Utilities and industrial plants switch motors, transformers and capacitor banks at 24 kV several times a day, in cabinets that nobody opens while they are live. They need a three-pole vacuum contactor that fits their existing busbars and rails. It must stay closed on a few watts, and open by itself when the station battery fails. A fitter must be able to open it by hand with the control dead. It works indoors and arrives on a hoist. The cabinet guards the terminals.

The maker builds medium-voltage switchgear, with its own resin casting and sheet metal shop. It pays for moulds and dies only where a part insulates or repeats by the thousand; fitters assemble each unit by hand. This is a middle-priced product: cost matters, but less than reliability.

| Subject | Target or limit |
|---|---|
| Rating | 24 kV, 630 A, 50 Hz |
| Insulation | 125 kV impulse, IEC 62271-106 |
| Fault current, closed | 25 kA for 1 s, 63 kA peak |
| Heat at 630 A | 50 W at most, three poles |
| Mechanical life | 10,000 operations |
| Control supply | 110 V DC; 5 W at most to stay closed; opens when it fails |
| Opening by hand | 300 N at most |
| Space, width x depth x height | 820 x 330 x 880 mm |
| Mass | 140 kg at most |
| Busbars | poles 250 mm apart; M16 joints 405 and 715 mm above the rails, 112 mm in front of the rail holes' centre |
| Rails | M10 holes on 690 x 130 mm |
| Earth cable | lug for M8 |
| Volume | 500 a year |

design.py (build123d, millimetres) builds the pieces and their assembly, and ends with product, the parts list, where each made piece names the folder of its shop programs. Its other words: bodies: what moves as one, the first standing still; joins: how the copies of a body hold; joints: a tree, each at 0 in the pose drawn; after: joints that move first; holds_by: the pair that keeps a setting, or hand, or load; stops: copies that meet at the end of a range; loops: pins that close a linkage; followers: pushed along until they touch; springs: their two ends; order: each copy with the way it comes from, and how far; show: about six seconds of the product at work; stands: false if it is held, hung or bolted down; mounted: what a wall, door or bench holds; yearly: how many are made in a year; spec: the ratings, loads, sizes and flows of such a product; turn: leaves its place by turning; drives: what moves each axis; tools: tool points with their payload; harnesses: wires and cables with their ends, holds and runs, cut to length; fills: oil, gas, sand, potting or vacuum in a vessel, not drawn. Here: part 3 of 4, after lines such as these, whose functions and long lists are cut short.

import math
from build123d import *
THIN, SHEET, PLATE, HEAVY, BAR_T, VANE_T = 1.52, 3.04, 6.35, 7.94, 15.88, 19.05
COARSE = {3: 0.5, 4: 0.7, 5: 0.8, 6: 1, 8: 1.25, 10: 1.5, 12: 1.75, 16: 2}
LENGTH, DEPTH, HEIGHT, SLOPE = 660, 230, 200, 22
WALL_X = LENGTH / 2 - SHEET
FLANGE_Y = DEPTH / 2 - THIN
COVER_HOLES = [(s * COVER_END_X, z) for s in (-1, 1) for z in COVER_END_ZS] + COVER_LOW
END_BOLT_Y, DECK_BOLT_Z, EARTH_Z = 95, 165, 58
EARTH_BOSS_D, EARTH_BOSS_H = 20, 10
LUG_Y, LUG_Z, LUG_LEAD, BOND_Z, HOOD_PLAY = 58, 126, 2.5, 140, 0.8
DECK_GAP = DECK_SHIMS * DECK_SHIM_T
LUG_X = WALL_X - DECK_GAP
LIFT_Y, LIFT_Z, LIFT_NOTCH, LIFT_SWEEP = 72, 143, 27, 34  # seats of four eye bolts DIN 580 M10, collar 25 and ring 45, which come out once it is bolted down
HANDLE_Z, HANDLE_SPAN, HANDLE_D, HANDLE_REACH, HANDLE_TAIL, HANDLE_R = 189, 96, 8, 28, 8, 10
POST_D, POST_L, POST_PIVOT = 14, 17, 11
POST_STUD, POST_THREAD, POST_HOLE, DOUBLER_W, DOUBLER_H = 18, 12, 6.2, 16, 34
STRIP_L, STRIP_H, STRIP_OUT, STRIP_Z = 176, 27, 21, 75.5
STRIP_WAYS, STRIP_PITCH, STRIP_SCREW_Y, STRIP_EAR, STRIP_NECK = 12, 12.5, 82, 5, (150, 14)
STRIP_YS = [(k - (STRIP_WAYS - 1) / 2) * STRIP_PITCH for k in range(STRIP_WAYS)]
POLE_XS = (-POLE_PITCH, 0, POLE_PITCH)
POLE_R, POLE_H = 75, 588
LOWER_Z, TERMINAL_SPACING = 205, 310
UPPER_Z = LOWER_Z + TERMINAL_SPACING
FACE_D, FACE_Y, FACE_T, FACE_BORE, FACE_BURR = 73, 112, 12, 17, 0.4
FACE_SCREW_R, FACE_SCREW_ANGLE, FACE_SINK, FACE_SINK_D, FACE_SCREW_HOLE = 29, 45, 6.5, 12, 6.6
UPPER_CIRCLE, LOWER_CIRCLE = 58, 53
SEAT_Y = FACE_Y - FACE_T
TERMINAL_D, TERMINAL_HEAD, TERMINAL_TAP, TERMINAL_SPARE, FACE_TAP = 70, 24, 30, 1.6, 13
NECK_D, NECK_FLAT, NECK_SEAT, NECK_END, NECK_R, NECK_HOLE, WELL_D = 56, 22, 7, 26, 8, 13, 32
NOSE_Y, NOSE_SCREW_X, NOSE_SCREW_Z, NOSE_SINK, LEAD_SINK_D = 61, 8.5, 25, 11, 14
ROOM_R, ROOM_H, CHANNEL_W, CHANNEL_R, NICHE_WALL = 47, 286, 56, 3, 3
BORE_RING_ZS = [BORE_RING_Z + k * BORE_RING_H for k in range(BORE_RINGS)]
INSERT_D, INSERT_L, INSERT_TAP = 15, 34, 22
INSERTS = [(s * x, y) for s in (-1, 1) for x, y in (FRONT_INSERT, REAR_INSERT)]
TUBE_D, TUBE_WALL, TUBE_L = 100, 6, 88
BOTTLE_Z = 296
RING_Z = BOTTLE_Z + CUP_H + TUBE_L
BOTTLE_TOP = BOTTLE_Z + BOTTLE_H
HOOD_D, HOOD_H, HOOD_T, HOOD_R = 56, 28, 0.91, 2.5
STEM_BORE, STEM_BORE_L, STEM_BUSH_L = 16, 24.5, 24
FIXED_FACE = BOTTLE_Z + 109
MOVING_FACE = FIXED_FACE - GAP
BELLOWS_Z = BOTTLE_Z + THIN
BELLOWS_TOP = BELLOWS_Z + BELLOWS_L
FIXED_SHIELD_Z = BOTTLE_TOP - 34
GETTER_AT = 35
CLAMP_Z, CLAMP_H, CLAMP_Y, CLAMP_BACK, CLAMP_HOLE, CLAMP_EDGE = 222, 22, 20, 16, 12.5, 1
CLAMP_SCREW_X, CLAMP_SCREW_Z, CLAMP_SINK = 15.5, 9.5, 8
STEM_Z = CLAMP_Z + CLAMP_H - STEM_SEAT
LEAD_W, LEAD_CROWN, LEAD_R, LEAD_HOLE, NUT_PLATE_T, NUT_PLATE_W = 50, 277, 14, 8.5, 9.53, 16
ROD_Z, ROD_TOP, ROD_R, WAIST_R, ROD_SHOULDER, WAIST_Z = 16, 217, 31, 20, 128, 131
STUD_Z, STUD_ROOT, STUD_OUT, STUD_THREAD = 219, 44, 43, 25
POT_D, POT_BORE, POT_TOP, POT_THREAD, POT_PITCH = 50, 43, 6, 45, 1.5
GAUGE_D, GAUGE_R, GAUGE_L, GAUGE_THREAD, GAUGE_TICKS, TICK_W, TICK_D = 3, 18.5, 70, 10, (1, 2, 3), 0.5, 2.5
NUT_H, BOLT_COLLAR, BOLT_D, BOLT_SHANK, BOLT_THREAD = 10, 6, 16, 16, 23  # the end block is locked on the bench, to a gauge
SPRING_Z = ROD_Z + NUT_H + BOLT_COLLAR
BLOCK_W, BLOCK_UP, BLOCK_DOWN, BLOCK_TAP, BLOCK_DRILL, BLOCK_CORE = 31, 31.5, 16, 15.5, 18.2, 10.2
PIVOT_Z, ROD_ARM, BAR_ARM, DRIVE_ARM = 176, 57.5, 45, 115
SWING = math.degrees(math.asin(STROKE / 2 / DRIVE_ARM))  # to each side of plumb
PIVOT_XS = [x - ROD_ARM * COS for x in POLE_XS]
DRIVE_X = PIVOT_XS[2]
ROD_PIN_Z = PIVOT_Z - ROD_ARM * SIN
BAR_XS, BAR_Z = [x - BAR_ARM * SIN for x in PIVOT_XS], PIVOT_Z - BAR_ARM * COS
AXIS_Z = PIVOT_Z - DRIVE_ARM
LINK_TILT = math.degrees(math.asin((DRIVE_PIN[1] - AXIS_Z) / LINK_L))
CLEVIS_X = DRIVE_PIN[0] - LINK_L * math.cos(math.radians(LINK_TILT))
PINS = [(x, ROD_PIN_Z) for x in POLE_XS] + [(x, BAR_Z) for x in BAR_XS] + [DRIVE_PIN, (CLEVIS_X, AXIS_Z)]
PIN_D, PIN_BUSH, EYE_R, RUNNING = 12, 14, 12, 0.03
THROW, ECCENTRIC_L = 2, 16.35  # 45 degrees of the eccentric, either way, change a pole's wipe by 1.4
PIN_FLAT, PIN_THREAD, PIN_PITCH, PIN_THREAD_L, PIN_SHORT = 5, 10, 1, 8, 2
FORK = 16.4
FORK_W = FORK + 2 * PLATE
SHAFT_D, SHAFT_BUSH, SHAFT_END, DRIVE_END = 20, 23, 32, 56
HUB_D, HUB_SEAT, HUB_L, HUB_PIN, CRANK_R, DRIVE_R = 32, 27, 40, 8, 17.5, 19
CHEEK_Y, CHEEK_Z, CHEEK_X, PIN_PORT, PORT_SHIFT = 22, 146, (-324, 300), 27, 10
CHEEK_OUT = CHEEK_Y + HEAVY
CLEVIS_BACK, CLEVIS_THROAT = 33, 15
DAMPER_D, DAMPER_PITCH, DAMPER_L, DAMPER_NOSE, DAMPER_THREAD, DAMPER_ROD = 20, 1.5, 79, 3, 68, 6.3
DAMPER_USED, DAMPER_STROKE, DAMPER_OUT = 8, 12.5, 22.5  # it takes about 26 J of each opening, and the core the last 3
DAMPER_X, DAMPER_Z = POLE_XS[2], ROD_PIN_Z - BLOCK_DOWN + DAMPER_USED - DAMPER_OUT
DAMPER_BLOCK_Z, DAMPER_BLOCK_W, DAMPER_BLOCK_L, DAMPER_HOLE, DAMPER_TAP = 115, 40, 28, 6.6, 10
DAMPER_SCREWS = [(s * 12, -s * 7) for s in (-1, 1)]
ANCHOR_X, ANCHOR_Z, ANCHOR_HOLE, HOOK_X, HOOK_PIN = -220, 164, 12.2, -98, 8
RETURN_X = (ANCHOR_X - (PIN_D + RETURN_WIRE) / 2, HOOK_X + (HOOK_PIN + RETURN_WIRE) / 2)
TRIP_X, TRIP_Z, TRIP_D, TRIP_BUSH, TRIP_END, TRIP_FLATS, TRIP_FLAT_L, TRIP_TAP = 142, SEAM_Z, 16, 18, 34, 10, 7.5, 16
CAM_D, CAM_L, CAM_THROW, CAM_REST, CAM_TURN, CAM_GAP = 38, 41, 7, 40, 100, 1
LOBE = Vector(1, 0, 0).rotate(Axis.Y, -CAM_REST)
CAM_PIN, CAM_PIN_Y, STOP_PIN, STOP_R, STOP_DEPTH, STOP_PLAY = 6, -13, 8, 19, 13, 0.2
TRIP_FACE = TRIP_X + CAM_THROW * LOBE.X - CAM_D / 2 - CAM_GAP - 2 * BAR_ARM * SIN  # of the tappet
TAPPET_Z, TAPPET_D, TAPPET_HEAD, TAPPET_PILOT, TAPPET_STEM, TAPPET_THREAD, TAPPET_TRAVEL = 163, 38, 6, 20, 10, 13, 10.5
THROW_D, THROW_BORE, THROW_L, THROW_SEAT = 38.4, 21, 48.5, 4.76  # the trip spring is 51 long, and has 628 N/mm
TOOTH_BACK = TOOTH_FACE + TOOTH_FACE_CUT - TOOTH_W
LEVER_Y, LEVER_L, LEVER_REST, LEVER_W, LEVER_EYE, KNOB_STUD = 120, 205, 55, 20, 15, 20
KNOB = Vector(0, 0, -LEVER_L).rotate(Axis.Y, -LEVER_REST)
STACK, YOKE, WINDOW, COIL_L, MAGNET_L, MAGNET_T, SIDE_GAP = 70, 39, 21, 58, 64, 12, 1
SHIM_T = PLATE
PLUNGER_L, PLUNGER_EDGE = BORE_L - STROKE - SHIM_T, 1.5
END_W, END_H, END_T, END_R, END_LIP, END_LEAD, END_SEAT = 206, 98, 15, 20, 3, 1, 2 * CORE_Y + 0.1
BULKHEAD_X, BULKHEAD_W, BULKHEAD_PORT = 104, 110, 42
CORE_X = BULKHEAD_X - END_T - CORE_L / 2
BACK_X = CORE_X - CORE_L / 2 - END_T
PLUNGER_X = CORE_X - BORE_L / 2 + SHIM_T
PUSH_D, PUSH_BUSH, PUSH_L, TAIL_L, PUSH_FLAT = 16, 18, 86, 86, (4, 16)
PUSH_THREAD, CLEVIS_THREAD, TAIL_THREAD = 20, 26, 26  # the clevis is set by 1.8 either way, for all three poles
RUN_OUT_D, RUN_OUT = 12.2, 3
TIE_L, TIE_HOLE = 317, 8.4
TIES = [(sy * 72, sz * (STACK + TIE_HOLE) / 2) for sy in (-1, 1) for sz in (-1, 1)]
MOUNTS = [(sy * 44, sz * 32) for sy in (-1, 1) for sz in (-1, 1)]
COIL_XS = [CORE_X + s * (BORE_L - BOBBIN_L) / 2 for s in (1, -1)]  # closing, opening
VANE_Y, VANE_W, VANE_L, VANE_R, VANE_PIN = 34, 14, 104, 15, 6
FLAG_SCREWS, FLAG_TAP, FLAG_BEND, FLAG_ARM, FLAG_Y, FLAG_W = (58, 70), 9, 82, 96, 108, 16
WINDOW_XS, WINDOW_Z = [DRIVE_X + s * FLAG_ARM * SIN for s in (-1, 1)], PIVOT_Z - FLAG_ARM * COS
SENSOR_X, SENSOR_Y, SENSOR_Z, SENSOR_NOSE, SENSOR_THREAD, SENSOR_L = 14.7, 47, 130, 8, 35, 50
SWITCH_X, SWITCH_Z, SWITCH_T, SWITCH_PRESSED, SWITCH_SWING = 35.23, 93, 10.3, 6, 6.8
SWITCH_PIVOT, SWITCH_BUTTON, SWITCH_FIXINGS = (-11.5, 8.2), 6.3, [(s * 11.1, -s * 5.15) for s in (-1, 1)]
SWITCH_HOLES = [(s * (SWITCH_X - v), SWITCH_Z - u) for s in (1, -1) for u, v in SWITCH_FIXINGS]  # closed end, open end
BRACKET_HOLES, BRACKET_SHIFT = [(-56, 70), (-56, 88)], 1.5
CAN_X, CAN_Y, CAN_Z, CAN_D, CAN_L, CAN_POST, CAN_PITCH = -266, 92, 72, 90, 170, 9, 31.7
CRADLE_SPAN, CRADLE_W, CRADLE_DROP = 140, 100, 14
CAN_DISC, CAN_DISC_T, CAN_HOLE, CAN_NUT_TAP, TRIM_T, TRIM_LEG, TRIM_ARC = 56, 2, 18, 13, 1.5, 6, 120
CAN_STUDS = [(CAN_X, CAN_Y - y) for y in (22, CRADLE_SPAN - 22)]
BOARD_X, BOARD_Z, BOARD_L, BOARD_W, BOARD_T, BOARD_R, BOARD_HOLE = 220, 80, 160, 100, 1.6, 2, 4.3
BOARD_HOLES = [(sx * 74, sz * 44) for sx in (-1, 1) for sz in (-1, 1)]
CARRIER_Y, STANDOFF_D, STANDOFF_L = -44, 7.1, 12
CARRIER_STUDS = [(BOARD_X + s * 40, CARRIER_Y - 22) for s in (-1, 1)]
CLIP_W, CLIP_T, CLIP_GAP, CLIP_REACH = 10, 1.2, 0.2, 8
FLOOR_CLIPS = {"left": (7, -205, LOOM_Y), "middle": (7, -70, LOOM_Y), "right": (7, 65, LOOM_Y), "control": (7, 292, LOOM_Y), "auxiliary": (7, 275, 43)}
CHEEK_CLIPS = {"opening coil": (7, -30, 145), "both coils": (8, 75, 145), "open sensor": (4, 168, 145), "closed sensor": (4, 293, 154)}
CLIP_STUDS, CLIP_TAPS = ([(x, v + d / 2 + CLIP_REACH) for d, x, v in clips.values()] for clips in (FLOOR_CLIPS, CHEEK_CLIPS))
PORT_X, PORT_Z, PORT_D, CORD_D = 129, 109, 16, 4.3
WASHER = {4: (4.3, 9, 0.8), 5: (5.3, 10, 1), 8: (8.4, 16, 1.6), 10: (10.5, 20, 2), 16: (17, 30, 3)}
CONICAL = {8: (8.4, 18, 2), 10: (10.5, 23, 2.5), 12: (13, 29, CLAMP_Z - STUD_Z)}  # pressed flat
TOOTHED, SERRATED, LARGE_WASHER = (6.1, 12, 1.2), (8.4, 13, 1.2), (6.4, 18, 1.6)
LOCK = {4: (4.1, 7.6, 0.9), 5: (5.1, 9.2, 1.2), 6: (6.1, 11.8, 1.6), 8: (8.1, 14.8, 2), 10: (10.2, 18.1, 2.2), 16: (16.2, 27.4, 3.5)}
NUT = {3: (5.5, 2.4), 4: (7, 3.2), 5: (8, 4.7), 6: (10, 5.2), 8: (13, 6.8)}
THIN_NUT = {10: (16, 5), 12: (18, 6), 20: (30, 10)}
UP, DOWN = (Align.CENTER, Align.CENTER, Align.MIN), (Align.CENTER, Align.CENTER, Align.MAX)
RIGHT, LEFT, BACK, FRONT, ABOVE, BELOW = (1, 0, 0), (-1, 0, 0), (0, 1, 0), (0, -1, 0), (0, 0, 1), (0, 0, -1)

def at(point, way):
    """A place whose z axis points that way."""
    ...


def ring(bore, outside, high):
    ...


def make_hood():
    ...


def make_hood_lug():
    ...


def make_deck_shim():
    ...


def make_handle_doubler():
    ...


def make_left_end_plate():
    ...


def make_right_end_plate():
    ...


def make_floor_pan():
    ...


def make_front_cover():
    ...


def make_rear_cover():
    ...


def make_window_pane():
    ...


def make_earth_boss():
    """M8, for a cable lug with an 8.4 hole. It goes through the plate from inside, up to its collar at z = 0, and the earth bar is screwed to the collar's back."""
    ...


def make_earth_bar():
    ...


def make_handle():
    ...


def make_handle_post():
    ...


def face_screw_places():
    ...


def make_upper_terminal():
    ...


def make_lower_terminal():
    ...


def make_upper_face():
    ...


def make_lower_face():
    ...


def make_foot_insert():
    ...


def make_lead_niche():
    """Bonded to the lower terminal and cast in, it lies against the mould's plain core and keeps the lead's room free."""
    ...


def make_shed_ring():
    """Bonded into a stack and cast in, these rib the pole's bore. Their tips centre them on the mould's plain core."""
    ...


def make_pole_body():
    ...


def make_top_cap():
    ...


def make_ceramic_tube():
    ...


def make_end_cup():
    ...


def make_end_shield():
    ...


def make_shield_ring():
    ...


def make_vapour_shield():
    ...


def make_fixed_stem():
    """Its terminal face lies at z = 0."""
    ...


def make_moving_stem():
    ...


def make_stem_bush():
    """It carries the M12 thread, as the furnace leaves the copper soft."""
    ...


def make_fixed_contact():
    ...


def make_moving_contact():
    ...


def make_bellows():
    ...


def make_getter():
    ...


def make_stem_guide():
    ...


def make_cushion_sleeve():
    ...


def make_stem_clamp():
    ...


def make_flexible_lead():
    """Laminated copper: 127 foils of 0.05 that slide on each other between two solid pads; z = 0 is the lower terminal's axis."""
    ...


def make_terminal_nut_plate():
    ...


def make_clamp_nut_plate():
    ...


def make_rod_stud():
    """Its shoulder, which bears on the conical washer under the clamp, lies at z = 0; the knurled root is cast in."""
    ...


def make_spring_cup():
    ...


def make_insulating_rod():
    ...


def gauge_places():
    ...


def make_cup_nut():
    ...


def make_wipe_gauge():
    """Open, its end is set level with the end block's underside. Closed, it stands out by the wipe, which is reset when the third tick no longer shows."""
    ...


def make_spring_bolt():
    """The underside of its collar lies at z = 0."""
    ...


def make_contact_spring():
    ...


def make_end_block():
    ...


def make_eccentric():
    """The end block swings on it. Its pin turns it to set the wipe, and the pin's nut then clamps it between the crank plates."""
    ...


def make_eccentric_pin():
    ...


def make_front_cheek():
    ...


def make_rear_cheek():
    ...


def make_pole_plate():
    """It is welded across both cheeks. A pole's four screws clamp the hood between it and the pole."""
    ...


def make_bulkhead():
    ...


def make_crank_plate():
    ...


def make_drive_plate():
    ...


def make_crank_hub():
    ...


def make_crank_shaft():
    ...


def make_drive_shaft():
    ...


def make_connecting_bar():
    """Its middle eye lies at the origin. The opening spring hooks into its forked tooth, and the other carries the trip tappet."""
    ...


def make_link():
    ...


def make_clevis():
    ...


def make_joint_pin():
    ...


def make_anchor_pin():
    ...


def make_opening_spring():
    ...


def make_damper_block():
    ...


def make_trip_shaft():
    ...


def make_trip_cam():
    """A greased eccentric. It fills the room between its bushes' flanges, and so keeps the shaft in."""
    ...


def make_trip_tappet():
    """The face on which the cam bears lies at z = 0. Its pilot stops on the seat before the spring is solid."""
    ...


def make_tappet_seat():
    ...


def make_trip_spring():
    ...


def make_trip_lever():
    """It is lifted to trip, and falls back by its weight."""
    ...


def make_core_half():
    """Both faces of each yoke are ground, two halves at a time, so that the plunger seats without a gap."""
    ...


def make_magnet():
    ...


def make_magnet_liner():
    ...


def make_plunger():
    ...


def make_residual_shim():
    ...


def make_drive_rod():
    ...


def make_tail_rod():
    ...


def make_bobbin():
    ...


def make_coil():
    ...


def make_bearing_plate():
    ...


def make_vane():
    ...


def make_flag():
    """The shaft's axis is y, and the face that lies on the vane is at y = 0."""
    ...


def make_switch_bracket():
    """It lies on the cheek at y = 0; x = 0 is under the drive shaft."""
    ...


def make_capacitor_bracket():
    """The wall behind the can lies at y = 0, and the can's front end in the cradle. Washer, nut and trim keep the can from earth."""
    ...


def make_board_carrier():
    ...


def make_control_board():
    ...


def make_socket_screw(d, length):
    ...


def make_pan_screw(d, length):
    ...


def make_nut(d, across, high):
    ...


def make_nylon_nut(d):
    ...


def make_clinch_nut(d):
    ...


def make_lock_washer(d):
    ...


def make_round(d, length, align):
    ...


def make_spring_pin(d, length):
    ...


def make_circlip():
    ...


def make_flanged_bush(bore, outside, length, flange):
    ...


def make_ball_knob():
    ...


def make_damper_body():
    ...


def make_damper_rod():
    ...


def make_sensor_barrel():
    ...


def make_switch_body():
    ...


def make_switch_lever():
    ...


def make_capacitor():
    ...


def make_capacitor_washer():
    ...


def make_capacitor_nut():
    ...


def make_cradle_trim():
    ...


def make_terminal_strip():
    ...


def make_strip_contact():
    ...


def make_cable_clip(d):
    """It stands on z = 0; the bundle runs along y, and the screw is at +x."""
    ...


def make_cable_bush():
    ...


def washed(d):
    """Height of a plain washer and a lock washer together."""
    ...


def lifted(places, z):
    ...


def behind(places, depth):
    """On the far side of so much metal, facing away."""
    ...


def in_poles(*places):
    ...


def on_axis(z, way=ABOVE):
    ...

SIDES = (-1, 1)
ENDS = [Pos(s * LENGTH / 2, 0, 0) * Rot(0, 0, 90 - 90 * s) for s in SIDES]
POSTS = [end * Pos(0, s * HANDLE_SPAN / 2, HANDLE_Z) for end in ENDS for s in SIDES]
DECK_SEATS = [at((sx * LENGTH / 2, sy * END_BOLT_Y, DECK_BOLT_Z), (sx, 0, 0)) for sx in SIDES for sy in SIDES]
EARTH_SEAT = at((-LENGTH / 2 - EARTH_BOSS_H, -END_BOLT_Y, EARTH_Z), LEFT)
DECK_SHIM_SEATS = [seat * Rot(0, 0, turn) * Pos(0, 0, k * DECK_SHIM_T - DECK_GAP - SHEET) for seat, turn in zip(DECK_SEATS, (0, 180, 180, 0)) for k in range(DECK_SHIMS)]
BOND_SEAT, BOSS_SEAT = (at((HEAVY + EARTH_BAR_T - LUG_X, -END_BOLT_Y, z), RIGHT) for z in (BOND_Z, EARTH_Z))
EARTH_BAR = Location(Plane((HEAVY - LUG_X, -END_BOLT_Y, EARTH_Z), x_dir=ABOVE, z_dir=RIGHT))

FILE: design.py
STUD_SEATS = [at((WALL_X, -END_BOLT_Y, EARTH_Z), LEFT), at((LENGTH / 2, -END_BOLT_Y, EARTH_Z), RIGHT)]
MOUNT_SEATS = [at((BULKHEAD_X + HEAVY, y, AXIS_Z + z), RIGHT) for y, z in MOUNTS]
TIE_SEATS = [at((x, y, AXIS_Z + z), way) for x, way in ((BULKHEAD_X, RIGHT), (BACK_X, LEFT)) for y, z in TIES]
FOOT_SEATS = in_poles(*[at((x, y, -SHEET - PLATE), BELOW) for x, y in INSERTS])
FACES = in_poles(at((0, -FACE_Y, UPPER_Z), FRONT), at((0, -FACE_Y, LOWER_Z), FRONT))
TOP_SEATS = in_poles(on_axis(UPPER_Z + NECK_FLAT))
NOSE_SEATS = in_poles(*[at((s * NOSE_SCREW_X, NOSE_SINK - SEAT_Y, LOWER_Z + NOSE_SCREW_Z), FRONT) for s in SIDES])
CLAMP_SEATS = in_poles(*[at((s * CLAMP_SCREW_X, CLAMP_BACK - CLAMP_SINK, CLAMP_Z + CLAMP_SCREW_Z), BACK) for s in SIDES])
CRANKS = [Pos(x, 0, PIVOT_Z) * Rot(0, SWING, 0) for x in PIVOT_XS]
PLATE_SIDES = [Pos(0, s * (FORK + PLATE) / 2, 0) for s in SIDES]
ROD_EYES = [crank * at((ROD_ARM, 0, 0), BACK) for crank in CRANKS]
TRIP = Pos(TRIP_X, 0, TRIP_Z)
LEVER_SEAT, KNOB_SEAT = (TRIP * at(point + (0, LEVER_Y + HEAVY, 0), BACK) for point in (Vector(), KNOB))
TAPPET, TAPPET_TAIL = (at((x, 0, TAPPET_Z), LEFT) for x in (TRIP_FACE, TOOTH_BACK))
BEARING_ENDS = [at((BULKHEAD_X, 0, AXIS_Z), LEFT), at((BACK_X, 0, AXIS_Z), RIGHT)]
SENSORS = [at((DRIVE_X + s * SENSOR_X, SENSOR_Y, SENSOR_Z), (-s, 0, 0)) for s in SIDES]
SWITCHES = [Location(Plane((DRIVE_X + s * SWITCH_X, CHEEK_OUT + SHEET + SWITCH_T / 2, SWITCH_Z), x_dir=BELOW, z_dir=(0, s, 0))) * Pos(0, 0, -SWITCH_T / 2) for s in (1, -1)]
SWITCH_TURNS = (0, SWITCH_PRESSED)  # the vane stands on the second, at the open end
SWITCH_LEVERS = [place * Pos(SWITCH_PIVOT) * Rot(0, 0, -turn) * Pos(SWITCH_PIVOT).inverse() for place, turn in zip(SWITCHES, SWITCH_TURNS)]
BLOCK_SEATS = [at((DAMPER_X + x, s * CHEEK_OUT, DAMPER_BLOCK_Z + z), (0, s, 0)) for s in SIDES for x, z in DAMPER_SCREWS]
FLAG_SEATS = [CRANKS[2] * at((0, VANE_Y + VANE_T + THIN, -r), BACK) for r in FLAG_SCREWS]
BRACKET_SEATS = [at((DRIVE_X + x, CHEEK_OUT + SHEET, z), BACK) for x, z in BRACKET_HOLES]
STRIP = at((LENGTH / 2, 0, STRIP_Z), RIGHT)
STRIP_SEATS = [STRIP * Pos(s * STRIP_SCREW_Y, 0, STRIP_EAR) for s in SIDES]
CAN = at((CAN_X, CAN_Y - CAN_DISC_T, CAN_Z), FRONT)
CAN_POSTS = [CAN * Pos(0, s * CAN_PITCH / 2, CAN_L) for s in SIDES]  # minus below, plus above
CAN_SEATS = lifted(CAN_POSTS, CAN_POST)  # a ring lug lies between post and lock washer
BOARD = at((BOARD_X, CARRIER_Y - STANDOFF_L, BOARD_Z), FRONT)
CLIPS = {**{name: (d, Location(Plane((x, y, SHEET), x_dir=BACK, z_dir=ABOVE))) for name, (d, x, y) in FLOOR_CLIPS.items()},
         **{name: (d, Location(Plane((x, -CHEEK_OUT, z), x_dir=ABOVE, z_dir=FRONT))) for name, (d, x, z) in CHEEK_CLIPS.items()}}
COVER_SEATS = [at((x, s * DEPTH / 2, z), (0, s, 0)) for s in SIDES for x, z in COVER_HOLES]
PORTS = [at((PORT_X, s * (CHEEK_Y + HEAVY / 2), PORT_Z), BACK) for s in SIDES]
CLIP_SEATS = [place * Pos(d / 2 + CLIP_REACH, 0, 2 * CLIP_T + CLIP_GAP) for d, place in CLIPS.values()]


def clips_of(size):
    return {name: place for name, (d, place) in CLIPS.items() if d == size}


def placed(places, piece):
    return [place * piece for place in places]


if __name__ == "__main__":
    assembly = Compound(children=[
        make_floor_pan(),  # Floor pan-1
        ENDS[0] * make_left_end_plate(),  # Left end plate-1
        ENDS[1] * make_right_end_plate(),  # Right end plate-1
        make_hood(),  # Hood-1
        *placed([Pos(sx * (LUG_X - HEAVY / 2), 0, 0) * Rot(0, 0, 90 - 90 * sy) for sx in SIDES for sy in SIDES], make_hood_lug()),  # Hood lug
        *placed(DECK_SHIM_SEATS, make_deck_shim()),  # Deck shim
        Pos(0, -FLANGE_Y, 0) * make_front_cover(),  # Front cover-1
        Pos(0, DEPTH / 2, 0) * make_rear_cover(),  # Rear cover-1
        at((DRIVE_X, FLANGE_Y, WINDOW_Z), FRONT) * make_window_pane(),  # Window pane-1
        *placed(COVER_SEATS, make_pan_screw(5, 8)),  # Cover screw
        *placed(behind(COVER_SEATS, THIN + SHEET), make_clinch_nut(5)),  # Cover nut
        EARTH_SEAT * Pos(0, 0, -EARTH_BOSS_H - SHEET) * make_earth_boss(),  # Earth boss-1
        EARTH_BAR * make_earth_bar(),  # Earth bar-1
        BOND_SEAT * Pos(0, 0, WASHER[10][2]) * ring(*CONICAL[10]),  # Bond washer-1
        BOND_SEAT * Pos(0, 0, WASHER[10][2] + CONICAL[10][2]) * make_socket_screw(10, 16),  # Bond screw-1
        BOSS_SEAT * ring(*CONICAL[8]),  # Boss washer-1
        *placed(DECK_SEATS + [EARTH_SEAT] + MOUNT_SEATS + TIE_SEATS + [TAPPET_TAIL], ring(*WASHER[8])),  # Washer M8
        *placed(lifted(DECK_SEATS + [EARTH_SEAT] + MOUNT_SEATS, WASHER[8][2]), make_lock_washer(8)),  # Lock washer M8
        *placed(lifted(DECK_SEATS, washed(8)), make_socket_screw(8, 20)),  # Deck screw
        EARTH_SEAT * Pos(0, 0, washed(8)) * make_socket_screw(8, 16),  # Earth screw-1
        BOSS_SEAT * Pos(0, 0, CONICAL[8][2]) * make_socket_screw(8, 16),  # Earth screw-2
        *placed(STUD_SEATS, ring(*TOOTHED)),  # Toothed washer
        STUD_SEATS[0] * Pos(0, 0, TOOTHED[2]) * make_socket_screw(6, 20),  # Earth stud-1
        *placed(lifted(STUD_SEATS[1:], TOOTHED[2]) + BLOCK_SEATS + CAN_SEATS, make_lock_washer(6)),  # Lock washer M6
        STUD_SEATS[1] * Pos(0, 0, TOOTHED[2] + LOCK[6][2]) * make_nut(6, *NUT[6]),  # Earth nut-1
        *placed(POSTS, make_handle_post()),  # Handle post
        *placed([p * at((-SHEET, 0, 0), LEFT) for p in POSTS], make_handle_doubler()),  # Handle doubler
        *placed([p * at((-SHEET - PLATE, 0, 0), LEFT) for p in POSTS], make_nylon_nut(6)),  # Post nut
        *placed([p * at((POST_PIVOT, 0, 0), BACK) for p in POSTS], make_spring_pin(3, 14)),  # Handle pin
        *placed([end * Pos(POST_PIVOT, 0, HANDLE_Z) * Rot(0, fold, 0) for end, fold in zip(ENDS, (90, 0))], make_handle()),  # Handle
        STRIP * make_terminal_strip(),  # Terminal strip-1
        *placed([STRIP * Pos(y, 0, 0) for y in STRIP_YS], make_strip_contact()),  # Strip contact
        *placed(STRIP_SEATS, make_pan_screw(4, 12)),  # Strip screw
        *placed(behind(STRIP_SEATS, STRIP_EAR + SHEET), make_clinch_nut(4)),  # Strip nut

        *placed(in_poles(Pos()), make_pole_body()),  # Pole body
        *placed(in_poles(on_axis(POLE_H)), make_top_cap()),  # Top cap
        *placed(in_poles(*map(on_axis, BORE_RING_ZS)), make_shed_ring()),  # Shed ring
        *placed(in_poles(Pos()), make_lead_niche()),  # Lead niche
        *placed(in_poles(*[Pos(x, y) for x, y in INSERTS]), make_foot_insert()),  # Foot insert
        *placed(FOOT_SEATS + [BOND_SEAT], ring(*WASHER[10])),  # Washer M10
        *placed(lifted(FOOT_SEATS, WASHER[10][2]), make_lock_washer(10)),  # Lock washer M10
        *placed(lifted(FOOT_SEATS, washed(10)), make_socket_screw(10, 30)),  # Pole screw
        *placed(in_poles(on_axis(UPPER_Z)), make_upper_terminal()),  # Upper terminal
        *placed(in_poles(on_axis(LOWER_Z)), make_lower_terminal()),  # Lower terminal
        *placed(FACES[::2], make_upper_face()),  # Upper face
        *placed(FACES[1::2], make_lower_face()),  # Lower face
        *placed([f * p for f in lifted(FACES, -FACE_SINK) for p in face_screw_places()], make_socket_screw(6, 16)),  # Face screw
        *placed(FACES, ring(*WASHER[16])),  # Washer M16
        *placed(lifted(FACES, WASHER[16][2]), make_lock_washer(16)),  # Lock washer M16
        *placed(lifted(FACES, washed(16)), make_socket_screw(16, 45)),  # Terminal screw
        *placed(TOP_SEATS + in_poles(on_axis(STUD_Z)), ring(*CONICAL[12])),  # Stem washer
        *placed(lifted(TOP_SEATS, CONICAL[12][2]), make_socket_screw(12, 55)),  # Stem screw

        *placed(in_poles(on_axis(RING_Z - TUBE_L), on_axis(RING_Z + THIN)), make_ceramic_tube()),  # Ceramic tube
        *placed(in_poles(on_axis(BOTTLE_Z), on_axis(BOTTLE_TOP, BELOW)), make_end_cup()),  # End cup
        *placed(in_poles(on_axis(BELLOWS_TOP + HOOD_T, BELOW), on_axis(FIXED_SHIELD_Z)), make_end_shield()),  # End shield
        *placed(in_poles(on_axis(RING_Z)), make_shield_ring()),  # Shield ring
        *placed(in_poles(on_axis(RING_Z + THIN / 2)), make_vapour_shield()),  # Vapour shield
        *placed(in_poles(on_axis(UPPER_Z - NECK_SEAT)), make_fixed_stem()),  # Fixed stem
        *placed(in_poles(on_axis(STEM_Z)), make_moving_stem()),  # Moving stem
        *placed(in_poles(on_axis(STEM_Z + STEM_BORE_L, BELOW), on_axis(UPPER_Z - NECK_SEAT - STEM_BORE_L)), make_stem_bush()),  # Stem bush
        *placed(in_poles(on_axis(FIXED_FACE)), make_fixed_contact()),  # Fixed contact
        *placed(in_poles(on_axis(MOVING_FACE)), make_moving_contact()),  # Moving contact
        *placed(in_poles(on_axis(BELLOWS_Z)), make_bellows()),  # Bellows
        *placed(in_poles(Pos(0, GETTER_AT, BOTTLE_TOP - THIN)), make_getter()),  # Getter
        *placed(in_poles(on_axis(ROOM_H)), make_stem_guide()),  # Stem guide
        *placed(in_poles(on_axis(BOTTLE_Z)), make_cushion_sleeve()),  # Cushion sleeve

        *placed(in_poles(on_axis(CLAMP_Z)), make_stem_clamp()),  # Stem clamp
        *placed(in_poles(on_axis(LOWER_Z)), make_flexible_lead()),  # Flexible lead
        *placed(in_poles(at((0, PLATE - NOSE_Y, LOWER_Z + NOSE_SCREW_Z), BACK)), make_terminal_nut_plate()),  # Terminal nut plate
        *placed(in_poles(at((0, -CLAMP_Y - PLATE, CLAMP_Z + CLAMP_SCREW_Z), FRONT)), make_clamp_nut_plate()),  # Clamp nut plate
        *placed(NOSE_SEATS + CLAMP_SEATS, ring(*SERRATED)),  # Lead washer
        *placed(lifted(NOSE_SEATS, SERRATED[2]), make_socket_screw(8, 45)),  # Lead screw
        *placed(lifted(CLAMP_SEATS, SERRATED[2]), make_socket_screw(8, 45)),  # Clamp screw

        *placed(in_poles(Pos()), make_insulating_rod()),  # Insulating rod
        *placed(in_poles(on_axis(STUD_Z)), make_rod_stud()),  # Rod stud
        *placed(in_poles(on_axis(ROD_Z)), make_spring_cup()),  # Spring cup
        *placed(in_poles(on_axis(ROD_Z)), make_cup_nut()),  # Cup nut
        *placed(in_poles(on_axis(SPRING_Z)), make_contact_spring()),  # Contact spring
        *placed(in_poles(on_axis(ROD_Z + NUT_H)), make_spring_bolt()),  # Spring bolt
        *placed([Pos(x, 0, ROD_PIN_Z) for x in POLE_XS], make_end_block()),  # End block
        *placed([Pos(x - GAUGE_R, 0, ROD_PIN_Z - BLOCK_DOWN) for x in POLE_XS], make_wipe_gauge()),  # Wipe gauge
        *placed(in_poles(at((-GAUGE_R, 0, ROD_Z), BELOW)), make_nut(GAUGE_D, *NUT[GAUGE_D])),  # Gauge nut
        *placed(lifted(ROD_EYES, -7.5), ring(SHAFT_D, SHAFT_BUSH, 15)),  # Block bush
        *placed([Pos(x, 0, ROD_PIN_Z + BLOCK_UP) for x in POLE_XS] + [at((CLEVIS_X - CLEVIS_BACK, 0, AXIS_Z), LEFT)], make_nut(12, *THIN_NUT[12])),  # Locknut

        Pos(0, -CHEEK_Y - HEAVY / 2, 0) * make_front_cheek(),  # Front cheek-1
        Pos(0, CHEEK_Y + HEAVY / 2, 0) * make_rear_cheek(),  # Rear cheek-1
        at((BULKHEAD_X, 0, AXIS_Z), RIGHT) * make_bulkhead(),  # Bulkhead-1
        *placed(in_poles(on_axis(-SHEET)), make_pole_plate()),  # Pole plate
        *placed([at((x, s * CHEEK_Y, PIVOT_Z), (0, -s, 0)) for x in PIVOT_XS for s in SIDES], make_flanged_bush(SHAFT_D, SHAFT_BUSH, 11.5, 30)),  # Pivot bush
        *placed(CRANKS, make_crank_hub()),  # Crank hub
        *placed([c * side for c in CRANKS[:2] for side in PLATE_SIDES], make_crank_plate()),  # Crank plate
        *placed([CRANKS[2] * side for side in PLATE_SIDES], make_drive_plate()),  # Drive plate
        *placed(CRANKS[:2], make_crank_shaft()),  # Crank shaft
        CRANKS[2] * make_drive_shaft(),  # Drive shaft-1
        *placed(CRANKS, make_spring_pin(HUB_PIN, HUB_D)),  # Hub pin
        *placed(ROD_EYES, make_eccentric()),  # Eccentric
        *placed([eye * Pos(-THROW, 0, -FORK_W / 2) for eye in ROD_EYES], make_eccentric_pin()),  # Eccentric pin
        *placed([eye * Pos(-THROW, 0, FORK_W / 2) for eye in ROD_EYES], make_nut(PIN_THREAD, *THIN_NUT[PIN_THREAD])),  # Eccentric nut
        Pos(BAR_XS[1], 0, BAR_Z) * make_connecting_bar(),  # Connecting bar-1
        Pos(CLEVIS_X, 0, AXIS_Z) * Rot(0, -LINK_TILT, 0) * make_link(),  # Link-1
        Pos(CLEVIS_X, 0, AXIS_Z) * make_clevis(),  # Clevis-1
        *placed([at((x, -7.5, z), BACK) for x, z in PINS[3:]], ring(PIN_D, PIN_BUSH, 15)),  # Pin bush
        *placed([at((x, -FORK_W / 2, z), BACK) for x, z in PINS[3:]], make_joint_pin()),  # Joint pin
        at((ANCHOR_X, 0, ANCHOR_Z), BACK) * make_anchor_pin(),  # Anchor pin-1
        *placed([at((x, FORK_W / 2 + 0.25, z), BACK) for x, z in PINS[3:]] + [at((ANCHOR_X, s * (CHEEK_OUT + 0.15), ANCHOR_Z), (0, s, 0)) for s in SIDES], make_circlip()),  # Circlip
        at((RETURN_X[0], 0, ANCHOR_Z), RIGHT) * Rot(0, 0, -90) * make_opening_spring(),  # Opening spring-1
        at((HOOK_X, 0, ANCHOR_Z), BACK) * make_spring_pin(HOOK_PIN, 16),  # Hook pin-1
        Pos(DAMPER_X, 0, DAMPER_BLOCK_Z) * make_damper_block(),  # Damper block-1
        *placed(lifted(BLOCK_SEATS, LOCK[6][2]), make_socket_screw(6, 16)),  # Block screw
        Pos(DAMPER_X, 0, DAMPER_Z) * make_damper_body(),  # Damper body-1
        Pos(DAMPER_X, 0, DAMPER_Z - DAMPER_USED) * make_damper_rod(),  # Damper rod-1
        at((DAMPER_X, 0, DAMPER_BLOCK_Z - DAMPER_BLOCK_L / 2), BELOW) * make_nut(DAMPER_D, *THIN_NUT[DAMPER_D]),  # Damper nut-1

        *placed([TRIP * at((0, s * CHEEK_Y, 0), (0, -s, 0)) for s in SIDES], make_flanged_bush(TRIP_D, TRIP_BUSH, 12, 24)),  # Trip bush
        TRIP * make_trip_shaft(),  # Trip shaft-1
        TRIP * Pos(CAM_THROW * LOBE) * make_trip_cam(),  # Trip cam-1
        TRIP * Pos(0, CAM_PIN_Y, CAM_THROW * LOBE.Z) * make_spring_pin(CAM_PIN, 32),  # Cam pin-1
        TRIP * at(STOP_R * LOBE + (0, CHEEK_OUT - 10, 0), BACK) * make_spring_pin(STOP_PIN, 20),  # Stop pin-1
        TAPPET * make_trip_tappet(),  # Trip tappet-1
        TAPPET * Pos(0, 0, TAPPET_HEAD) * make_trip_spring(),  # Trip spring-1
        TAPPET * Pos(0, 0, TAPPET_HEAD + THROW_L) * make_tappet_seat(),  # Tappet seat-1
        TAPPET_TAIL * Pos(0, 0, WASHER[8][2]) * make_nylon_nut(8),  # Tappet nut-1
        TRIP * Pos(0, LEVER_Y, 0) * make_trip_lever(),  # Trip lever-1
        LEVER_SEAT * ring(*LARGE_WASHER),  # Lever washer-1
        LEVER_SEAT * Pos(0, 0, LARGE_WASHER[2]) * make_socket_screw(6, 16),  # Lever screw-1
        KNOB_SEAT * Pos(0, 0, KNOB_STUD - HEAVY) * make_round(8, KNOB_STUD, DOWN),  # Knob stud-1
        KNOB_SEAT * make_ball_knob(),  # Trip knob-1

        *placed([Pos(CORE_X, 0, AXIS_Z) * Rot(0, 0, 90 - 90 * s) for s in SIDES], make_core_half()),  # Core half
        *placed([Pos(CORE_X, s * (STACK / 2 + SIDE_GAP + MAGNET_T / 2), AXIS_Z) for s in SIDES], make_magnet()),  # Magnet
        *placed([at((CORE_X, s * (STACK / 2 + SIDE_GAP), AXIS_Z), (0, -s, 0)) for s in SIDES], make_magnet_liner()),  # Magnet liner
        *placed([at((x, 0, AXIS_Z), RIGHT) for x in COIL_XS], make_bobbin()),  # Bobbin
        *placed([at((x, 0, AXIS_Z), RIGHT) for x in COIL_XS], make_coil()),  # Coil
        Pos(PLUNGER_X, 0, AXIS_Z) * make_plunger(),  # Plunger-1
        at((PLUNGER_X, 0, AXIS_Z), LEFT) * make_residual_shim(),  # Residual shim-1
        at((PLUNGER_X + PLUNGER_L, 0, AXIS_Z), RIGHT) * make_drive_rod(),  # Drive rod-1
        at((PLUNGER_X - SHIM_T, 0, AXIS_Z), LEFT) * make_tail_rod(),  # Tail rod-1
        *placed(BEARING_ENDS, make_bearing_plate()),  # Bearing plate
        *placed(BEARING_ENDS, ring(PUSH_D, PUSH_BUSH, END_T)),  # Rod bush
        *placed([at((CORE_X + TIE_L / 2, y, AXIS_Z + z), RIGHT) for y, z in TIES], make_round(8, TIE_L, DOWN)),  # Tie rod
        *placed(lifted(TIE_SEATS, WASHER[8][2]), make_nylon_nut(8)),  # Tie nut
        *placed(lifted(MOUNT_SEATS, washed(8)), make_socket_screw(8, 25)),  # Actuator screw

        CRANKS[2] * Pos(0, VANE_Y + VANE_T / 2, 0) * make_vane(),  # Vane-1
        CRANKS[2] * at((0, VANE_Y + VANE_T / 2, 0), RIGHT) * make_spring_pin(VANE_PIN, 2 * VANE_R),  # Vane pin-1
        CRANKS[2] * Pos(0, VANE_Y + VANE_T, 0) * make_flag(),  # Flag-1
        *placed(FLAG_SEATS, make_lock_washer(4)),  # Lock washer M4
        *placed(lifted(FLAG_SEATS, LOCK[4][2]), make_pan_screw(4, 8)),  # Flag screw
        Pos(DRIVE_X, CHEEK_OUT, 0) * make_switch_bracket(),  # Switch bracket-1
        *placed(BRACKET_SEATS, ring(*WASHER[5])),  # Washer M5
        *placed(lifted(BRACKET_SEATS, WASHER[5][2]), make_lock_washer(5)),  # Lock washer M5
        *placed(lifted(BRACKET_SEATS, washed(5)), make_pan_screw(5, 12)),  # Bracket screw
        *placed(SENSORS, make_sensor_barrel()),  # Position sensor
        *placed([s * Pos(0, 0, z) for s in SENSORS for z in (-SENSOR_NOSE, -SENSOR_NOSE - SHEET - 4)], make_nut(8, 13, 4)),  # Sensor nut
        *placed(SWITCHES, make_switch_body()),  # Auxiliary switch
        *placed(SWITCH_LEVERS, make_switch_lever()),  # Switch lever
        *placed([at((DRIVE_X + x, CHEEK_OUT + SHEET + SWITCH_T, z), BACK) for x, z in SWITCH_HOLES], make_pan_screw(3, 16)),  # Switch screw
        *placed([Pos(x, y) for x, y in CAN_STUDS + CARRIER_STUDS], make_round(5, 15, UP)),  # Floor stud
        *placed([Pos(x, y, 2 * SHEET) for x, y in CAN_STUDS + CARRIER_STUDS], make_nylon_nut(5)),  # Floor nut
        Pos(CAN_X, CAN_Y, SHEET) * make_capacitor_bracket(),  # Capacitor bracket-1
        CAN * make_capacitor(),  # Capacitor-1
        *placed(CAN_POSTS, ring(6, 16, CAN_POST)),  # Capacitor terminal
        *placed(lifted(CAN_SEATS, LOCK[6][2]), make_pan_screw(6, 10)),  # Capacitor screw
        at((CAN_X, CAN_Y, CAN_Z), FRONT) * make_capacitor_washer(),  # Capacitor washer-1
        at((CAN_X, CAN_Y + SHEET, CAN_Z), BACK) * make_capacitor_nut(),  # Capacitor nut-1
        at((CAN_X, CAN_Y - CRADLE_SPAN - SHEET / 2, CAN_Z), FRONT) * Rot(0, 0, -90 - TRIM_ARC / 2) * make_cradle_trim(),  # Cradle trim-1
        Pos(BOARD_X, CARRIER_Y, SHEET) * make_board_carrier(),  # Board carrier-1
        *placed([BOARD * Pos(x, z, -STANDOFF_L) for x, z in BOARD_HOLES], ring(4, STANDOFF_D, STANDOFF_L)),  # Standoff
        BOARD * make_control_board(),  # Control board-1
        *placed([BOARD * Pos(x, z, BOARD_T) for x, z in BOARD_HOLES], make_pan_screw(4, 8)),  # Board screw

        *placed(clips_of(4).values(), make_cable_clip(4)),  # Cable clip 4
        *placed(clips_of(7).values(), make_cable_clip(7)),  # Cable clip 7
        *placed(clips_of(8).values(), make_cable_clip(8)),  # Cable clip 8
        *placed([Pos(x, y) for x, y in CLIP_STUDS], make_round(4, 15, UP)),  # Clip stud
        *placed(CLIP_SEATS, ring(*WASHER[4])),  # Washer M4
        *placed(lifted(CLIP_SEATS[:len(CLIP_STUDS)], WASHER[4][2]), make_nylon_nut(4)),  # Clip nut
        *placed(lifted(CLIP_SEATS[len(CLIP_STUDS):], WASHER[4][2]), make_pan_screw(4, 10)),  # Clip screw
        *placed(PORTS, make_cable_bush()),  # Cable bush
    ])


# ---------------------------------------------------------------- product


def copies(name, first, last):
    return [f"{name}-{k}" for k in range(first, last + 1)]


def of_pole(name, pole, each=1):
    """The copies of a piece that belong to pole 1, 2 or 3."""
    return copies(name, (pole - 1) * each + 1, pole * each)


def thread(male, d, start, way, length, pitch=None):
    return {"male": male, "d": d, "pitch": pitch or COARSE[d], "from": list(start), "to": [a + length * b for a, b in zip(start, way)]}


def tap(d, start, way, length, pitch=None):
    return thread(False, d, start, way, length, pitch)


def die(d, start, way, length, pitch=None):
    return thread(True, d, start, way, length, pitch)


def put(names, way=None, travel=40, **more):
    return {"put": [names] if isinstance(names, str) else names, **({"from": way, "travel": travel} if way else {}), **more}


def pairs(firsts, seconds, how):
    return [[a, b, how] for a, b in zip(firsts, seconds * len(firsts) if len(seconds) == 1 else seconds)]


GREY, RED, ZINC, STAINLESS = "#cbcbc6 paint", "#7d1a17 plastic", "zinc steel", "stainless steel"
S235, S355, C45, ALLOY, FREE_CUTTING = "mild steel S235", "structural steel S355", "steel C45", "alloy steel 42CrMo4", "free-cutting steel 11SMnPb30"
ORIGIN = (0, 0, 0)
FACE_TAPS = [tap(6, (p.position.X, -SEAT_Y, p.position.Y), BACK, FACE_TAP) for p in face_screw_places()]

# Name: material, finish, threads
MADE = {
    "Floor pan": (S235, GREY, []),
    "Left end plate": (S235, GREY, []),
    "Right end plate": (S235, GREY, []),
    "Hood": (S235, GREY, []),
    "Hood lug": (S235, GREY, [tap(d, (-HEAVY / 2, y, z), RIGHT, HEAVY) for d, y, z in ((8, END_BOLT_Y, DECK_BOLT_Z), (10, LIFT_Y, LIFT_Z), (10, END_BOLT_Y, BOND_Z))]),
    "Front cover": ("steel DC01", GREY, []),
    "Rear cover": ("steel DC01", GREY, []),
    "Window pane": ("PC", "clear", []),
    "Deck shim": ("stainless steel 304", STAINLESS, []),
    "Earth boss": ("brass C360", "nickel", [tap(8, (0, 0, SHEET + EARTH_BOSS_H), BELOW, EARTH_BOSS_H + SHEET + DECK_GAP + HEAVY)]),
    "Handle post": (ALLOY, "chrome", [die(6, (-POST_STUD, 0, 0), RIGHT, POST_THREAD)]),
    "Handle": (S355, "chrome", []),
    "Pole body": ("cast epoxy", RED, []),
    "Top cap": ("PC-ABS V0", RED, []),
    "Foot insert": ("brass C360", "brass", [tap(10, ORIGIN, ABOVE, INSERT_TAP)]),
    "Upper terminal": ("copper ETP", "silver", [tap(16, (0, -SEAT_Y, 0), BACK, TERMINAL_TAP), *FACE_TAPS]),
    "Lower terminal": ("copper ETP", "silver", [tap(16, (0, -SEAT_Y, 0), BACK, TERMINAL_TAP), *FACE_TAPS]),
    "Upper face": ("copper ETP", "silver", [tap(8, p.position, BELOW, FACE_T) for p in PolarLocations(UPPER_CIRCLE / 2, 4)]),
    "Lower face": ("copper ETP", "silver", [tap(6, p.position, BELOW, FACE_T) for p in PolarLocations(LOWER_CIRCLE / 2, 4)]),
    "Ceramic tube": ("ceramic Al2O3", "white ceramic", []),
    "End cup": ("stainless steel 304L", "nickel", []),
    "End shield": ("stainless steel 304L", "nickel", []),
    "Shield ring": ("copper OFHC", "copper", []),
    "Vapour shield": ("copper OFHC", "copper", []),
    "Fixed stem": ("copper OFHC", "copper", []),
    "Moving stem": ("copper OFHC", "copper", []),
    "Fixed contact": ("copper-chromium contact", "copper", []),
    "Moving contact": ("copper-chromium contact", "copper", []),
    "Bellows": ("stainless steel 316L", STAINLESS, []),
    "Stem guide": ("phenolic laminate", "brown plastic", []),
    "Cushion sleeve": ("silicone LSR", "grey rubber", []),
    "Stem clamp": ("copper ETP", "silver", []),
    "Flexible lead": ("copper ETP foil packet", "copper", []),
    "Terminal nut plate": ("stainless steel 304", STAINLESS, [tap(8, (s * NOSE_SCREW_X, 0, 0), ABOVE, NUT_PLATE_T) for s in SIDES]),
    "Insulating rod": ("cast epoxy", RED, []),
    "Rod stud": (C45, ZINC, [die(12, (0, 0, STUD_OUT), BELOW, STUD_THREAD)]),
    "Spring cup": (FREE_CUTTING, ZINC, [tap(POT_THREAD, ORIGIN, ABOVE, NUT_H, POT_PITCH)]),
    "Cup nut": ("brass C360", "brass", [die(POT_THREAD, ORIGIN, ABOVE, NUT_H, POT_PITCH), *(tap(GAUGE_D, p.position, ABOVE, NUT_H) for p in gauge_places())]),
    "Contact spring": ("spring steel", "blackened steel", []),
    "Spring bolt": (C45, ZINC, [die(12, (0, 0, -BOLT_SHANK), BELOW, BOLT_THREAD)]),
    "End block": (C45, "nickel", [tap(12, (0, 0, BLOCK_UP), BELOW, BLOCK_TAP)]),
    "Front cheek": (S235, GREY, [tap(4, (x, -HEAVY / 2, z), BACK, HEAVY) for x, z in CLIP_TAPS]),
    "Rear cheek": (S235, GREY, [tap(5, (DRIVE_X + x, HEAVY / 2, z), FRONT, HEAVY) for x, z in BRACKET_HOLES]),
    "Bulkhead": (S235, GREY, []),
    "Crank hub": (S355, ZINC, []),
    "Crank plate": (S355, ZINC, []),
    "Drive plate": (S355, ZINC, []),
    "Crank shaft": (C45, "chrome", []),
    "Drive shaft": (C45, "chrome", []),
    "Connecting bar": (S355, ZINC, []),
    "Link": (S355, ZINC, []),
    "Clevis": (C45, ZINC, [tap(12, (-CLEVIS_BACK, 0, 0), RIGHT, CLEVIS_BACK - CLEVIS_THROAT)]),
    "Joint pin": (ALLOY, "blackened steel", []),
    "Anchor pin": (C45, ZINC, []),
    "Opening spring": ("spring steel", "blackened steel", []),
    "Damper block": (S235, ZINC, [tap(DAMPER_D, (0, 0, DAMPER_BLOCK_L / 2), BELOW, DAMPER_BLOCK_L, DAMPER_PITCH)]
                     + [tap(6, (x, s * CHEEK_Y, z), (0, -s, 0), DAMPER_TAP) for s in SIDES for x, z in DAMPER_SCREWS]),
    "Core half": ("electrical steel M400-50A", "dark grey steel", []),
    "Bobbin": ("PBT-GF30 V0", "black plastic", []),
    "Coil": ("copper winding", "copper", []),
    "Plunger": (S235, "nickel", [tap(12, (RUN_OUT, 0, 0), RIGHT, PUSH_THREAD), tap(12, (PLUNGER_L - RUN_OUT, 0, 0), LEFT, PUSH_THREAD)]),
    "Residual shim": ("stainless steel 316", STAINLESS, []),
    "Drive rod": ("stainless steel 303", STAINLESS, [die(12, ORIGIN, BELOW, PUSH_THREAD), die(12, (0, 0, PUSH_L), ABOVE, CLEVIS_THREAD)]),
    "Tail rod": ("stainless steel 303", STAINLESS, [die(12, ORIGIN, BELOW, PUSH_THREAD)]),
    "Bearing plate": ("aluminium 6061-T6", "aluminium", [tap(8, (y, z, 0), ABOVE, END_T) for y, z in MOUNTS]),
    "Vane": (S235, ZINC, [tap(4, (0, VANE_T / 2, -r), FRONT, FLAG_TAP) for r in FLAG_SCREWS]),
    "Flag": ("steel DC01", "yellow paint", []),
    "Switch bracket": (S235, ZINC, [tap(3, (x, SHEET, z), FRONT, SHEET) for x, z in SWITCH_HOLES]),
    "Capacitor bracket": (S235, ZINC, []),
    "Board carrier": (S235, ZINC, []),
    "Control board": ("FR4", "green plastic", []),
    "Pole plate": (S355, GREY, []),
    "Clamp nut plate": ("stainless steel 304", STAINLESS, [tap(8, (s * CLAMP_SCREW_X, 0, 0), ABOVE, NUT_PLATE_T) for s in SIDES]),
    "Handle doubler": (S235, GREY, []),
    "Earth bar": ("copper ETP", "silver", []),
    "Stem bush": ("stainless steel 304L", "nickel", [tap(12, (0, 0, STEM_BUSH_L), BELOW, STEM_BUSH_L)]),
    "Eccentric": (C45, "chrome", []),
    "Eccentric pin": (ALLOY, "blackened steel", [die(PIN_THREAD, (0, 0, FORK_W - PIN_SHORT), ABOVE, PIN_THREAD_L, PIN_PITCH)]),
    "Trip shaft": (C45, "chrome", [tap(6, (0, LEVER_Y + TRIP_FLAT_L, 0), FRONT, TRIP_TAP)]),
    "Trip cam": (C45, ZINC, []),
    "Trip lever": (S355, "red paint", [tap(8, KNOB, BACK, HEAVY)]),
    "Magnet liner": ("phosphor bronze", "bronze", []),
    "Trip tappet": (ALLOY, "blackened steel", [die(8, (0, 0, TRIP_FACE - TOOTH_BACK), ABOVE, TAPPET_THREAD)]),
    "Tappet seat": (S355, ZINC, []),
    "Lead niche": ("cast epoxy", RED, []),
    "Shed ring": ("epoxy moulding compound", RED, []),
    "Wipe gauge": ("stainless steel 303", STAINLESS, [die(GAUGE_D, (0, 0, GAUGE_L), BELOW, GAUGE_THREAD)]),
}

# Every thread without a lock washer, lock nut or nylon insert, those of the made rods and cup nuts too, gets locking compound
STANDARD = {
    "Cover screw": "ISO7045 M5x8", "Bracket screw": "ISO7045 M5x12", "Strip screw": "ISO7045 M4x12", "Flag screw": "ISO7045 M4x8",
    "Board screw": "ISO7045 M4x8", "Switch screw": "ISO7045 M3x16", "Capacitor screw": "ISO7045 M6x10", "Clip screw": "ISO7045 M4x10",
    "Deck screw": "ISO4762 M8x20", "Earth screw": "ISO4762 M8x16", "Earth stud": "ISO4762 M6x20", "Pole screw": "ISO4762 M10x30",
    "Face screw": "ISO4762 M6x16", "Block screw": "ISO4762 M6x16", "Terminal screw": "ISO4762 M16x45", "Stem screw": "ISO4762 M12x55",
    "Lead screw": "ISO4762 M8x45", "Clamp screw": "ISO4762 M8x45", "Actuator screw": "ISO4762 M8x25", "Bond screw": "ISO4762 M10x16",
    "Lever screw": "ISO4762 M6x16", "Knob stud": f"ROD M8x{KNOB_STUD}", "Eccentric nut": f"ISO4035 M{PIN_THREAD}x{PIN_PITCH}",
    **{f"Washer M{d}": f"ISO7089 M{d}" for d in WASHER},
    "Gauge nut": "ISO4032 M3", "Earth nut": "ISO4032 M6", "Post nut": "ISO7040 M6", "Tie nut": "ISO7040 M8", "Tappet nut": "ISO7040 M8", "Floor nut": "ISO7040 M5",
    "Clip nut": "ISO10511 M4", "Locknut": "ISO4035 M12", "Damper nut": "ISO4035 M20x1.5", "Cover nut": "CLINCH M5", "Strip nut": "CLINCH M4",
    "Tie rod": f"ROD M8x{TIE_L}", "Floor stud": "STUD M5x15", "Clip stud": "STUD M4x15", "Standoff": f"STANDOFF M4x{STANDOFF_L}",
}


def unit(name, material, finish, grams, *threads):
    return {"bought": name, "material": material, "finish": finish, "grams": grams, **({"threads": threads} if threads else {})}


def lock_washer(d, grams):
    return unit(f"spring lock washer M{d}, DIN 127 B, " + " x ".join(map(str, LOCK[d])), ZINC, ZINC, grams)


DRY_BUSH = ("mild steel strip with sintered bronze and PTFE lining", "tin-plated steel")
DAMPER = "industrial shock absorber M20 x 1.5, stroke 12.5, 41 N m"
SENSOR = "inductive sensor M8, flush, 1.5 mm, PNP 24 V, plug M8"
SWITCH = "lever microswitch V3, roller lever 25 mm, 10 A 250 V"
CAPACITOR = "electrolytic capacitor 100000 uF 100 V, 90 x 170"
TERMINALS = "feed-through terminal block 12-way, pitch 12.5, 20 A 300 V"
UNITS = {
    **{f"Lock washer M{d}": lock_washer(d, grams) for d, grams in zip(LOCK, (0.2, 0.4, 0.9, 1.6, 2.6, 9.2))},
    "Lead washer": unit("serrated conical spring washer VS 8, 8.4 x 13 x 1.2", "spring steel", ZINC, 0.7),
    "Boss washer": unit("conical spring washer DIN 6796 M8, 8.4 x 18 x 2", "spring steel", ZINC, 3.1),
    "Bond washer": unit("conical spring washer DIN 6796 M10, 10.5 x 23 x 2.5", "spring steel", ZINC, 6.5),
    "Stem washer": unit("conical spring washer DIN 6796 M12, 13 x 29 x 3", "spring steel", ZINC, 12.4),
    "Toothed washer": unit("toothed contact washer for earthing NF E 25-511 Z M6, 6.1 x 12 x 1.2", "spring steel", ZINC, 0.8),
    "Lever washer": unit("large or penny washer ISO7093 M6, 18 x 1.6, zinc steel", "steel", ZINC, 2.8),
    "Circlip": {**unit("shaft circlip DIN 471 12 x 1, groove 11.5 x 1.1", "spring steel", "blackened spring steel", 0.5), "flexible": True},
    "Handle pin": unit("slotted spring pin ISO 8752 3 x 14, heavy duty", "spring steel", "oiled spring steel", 0.5),
    "Vane pin": unit("slotted spring pin ISO 8752 6 x 30, heavy duty", "spring steel", "oiled spring steel", 4),
    "Hook pin": unit("slotted spring pin ISO 8752 8 x 16, heavy duty", "spring steel", "oiled spring steel", 3.7),
    "Hub pin": unit("slotted spring pin ISO 8752 8 x 32, heavy duty", "spring steel", "oiled spring steel", 7.5),
    "Cam pin": unit("slotted spring pin ISO 8752 6 x 32, heavy duty", "spring steel", "oiled spring steel", 4.3),
    "Stop pin": unit("slotted spring pin ISO 8752 8 x 20, heavy duty", "spring steel", "oiled spring steel", 4.7),
    "Trip spring": unit("die spring ISO 10243 extra heavy duty, hole 40, rod 20, 51 long, 628 N/mm", "spring steel", "yellow paint", 220),
    "Trip knob": unit("ball knob DIN 319 C32, M8, black", "phenolic plastic", "polished black plastic", 22.5, tap(8, ORIGIN, ABOVE, 14.5)),
    "Trip bush": unit("flanged composite bush 16 x 18 x 12, flange 24", *DRY_BUSH, 6.3),
    "Block bush": unit("wrapped composite bush 20 x 23 x 15", *DRY_BUSH, 11.4),
    "Pivot bush": unit("flanged composite bush 20 x 23 x 11.5, flange 30", *DRY_BUSH, 12),
    "Pin bush": unit("wrapped composite bush 12 x 14 x 15", *DRY_BUSH, 4.6),
    "Rod bush": unit("wrapped composite bush 16 x 18 x 15", *DRY_BUSH, 6),
    "Getter": unit("zirconium getter pill 10 x 2 in a stainless holder", "stainless steel 304", STAINLESS, 1),
    "Magnet": unit("NdFeB block magnet N45SH 63 x 70 x 12", "magnet NdFeB", "nickel", 397),
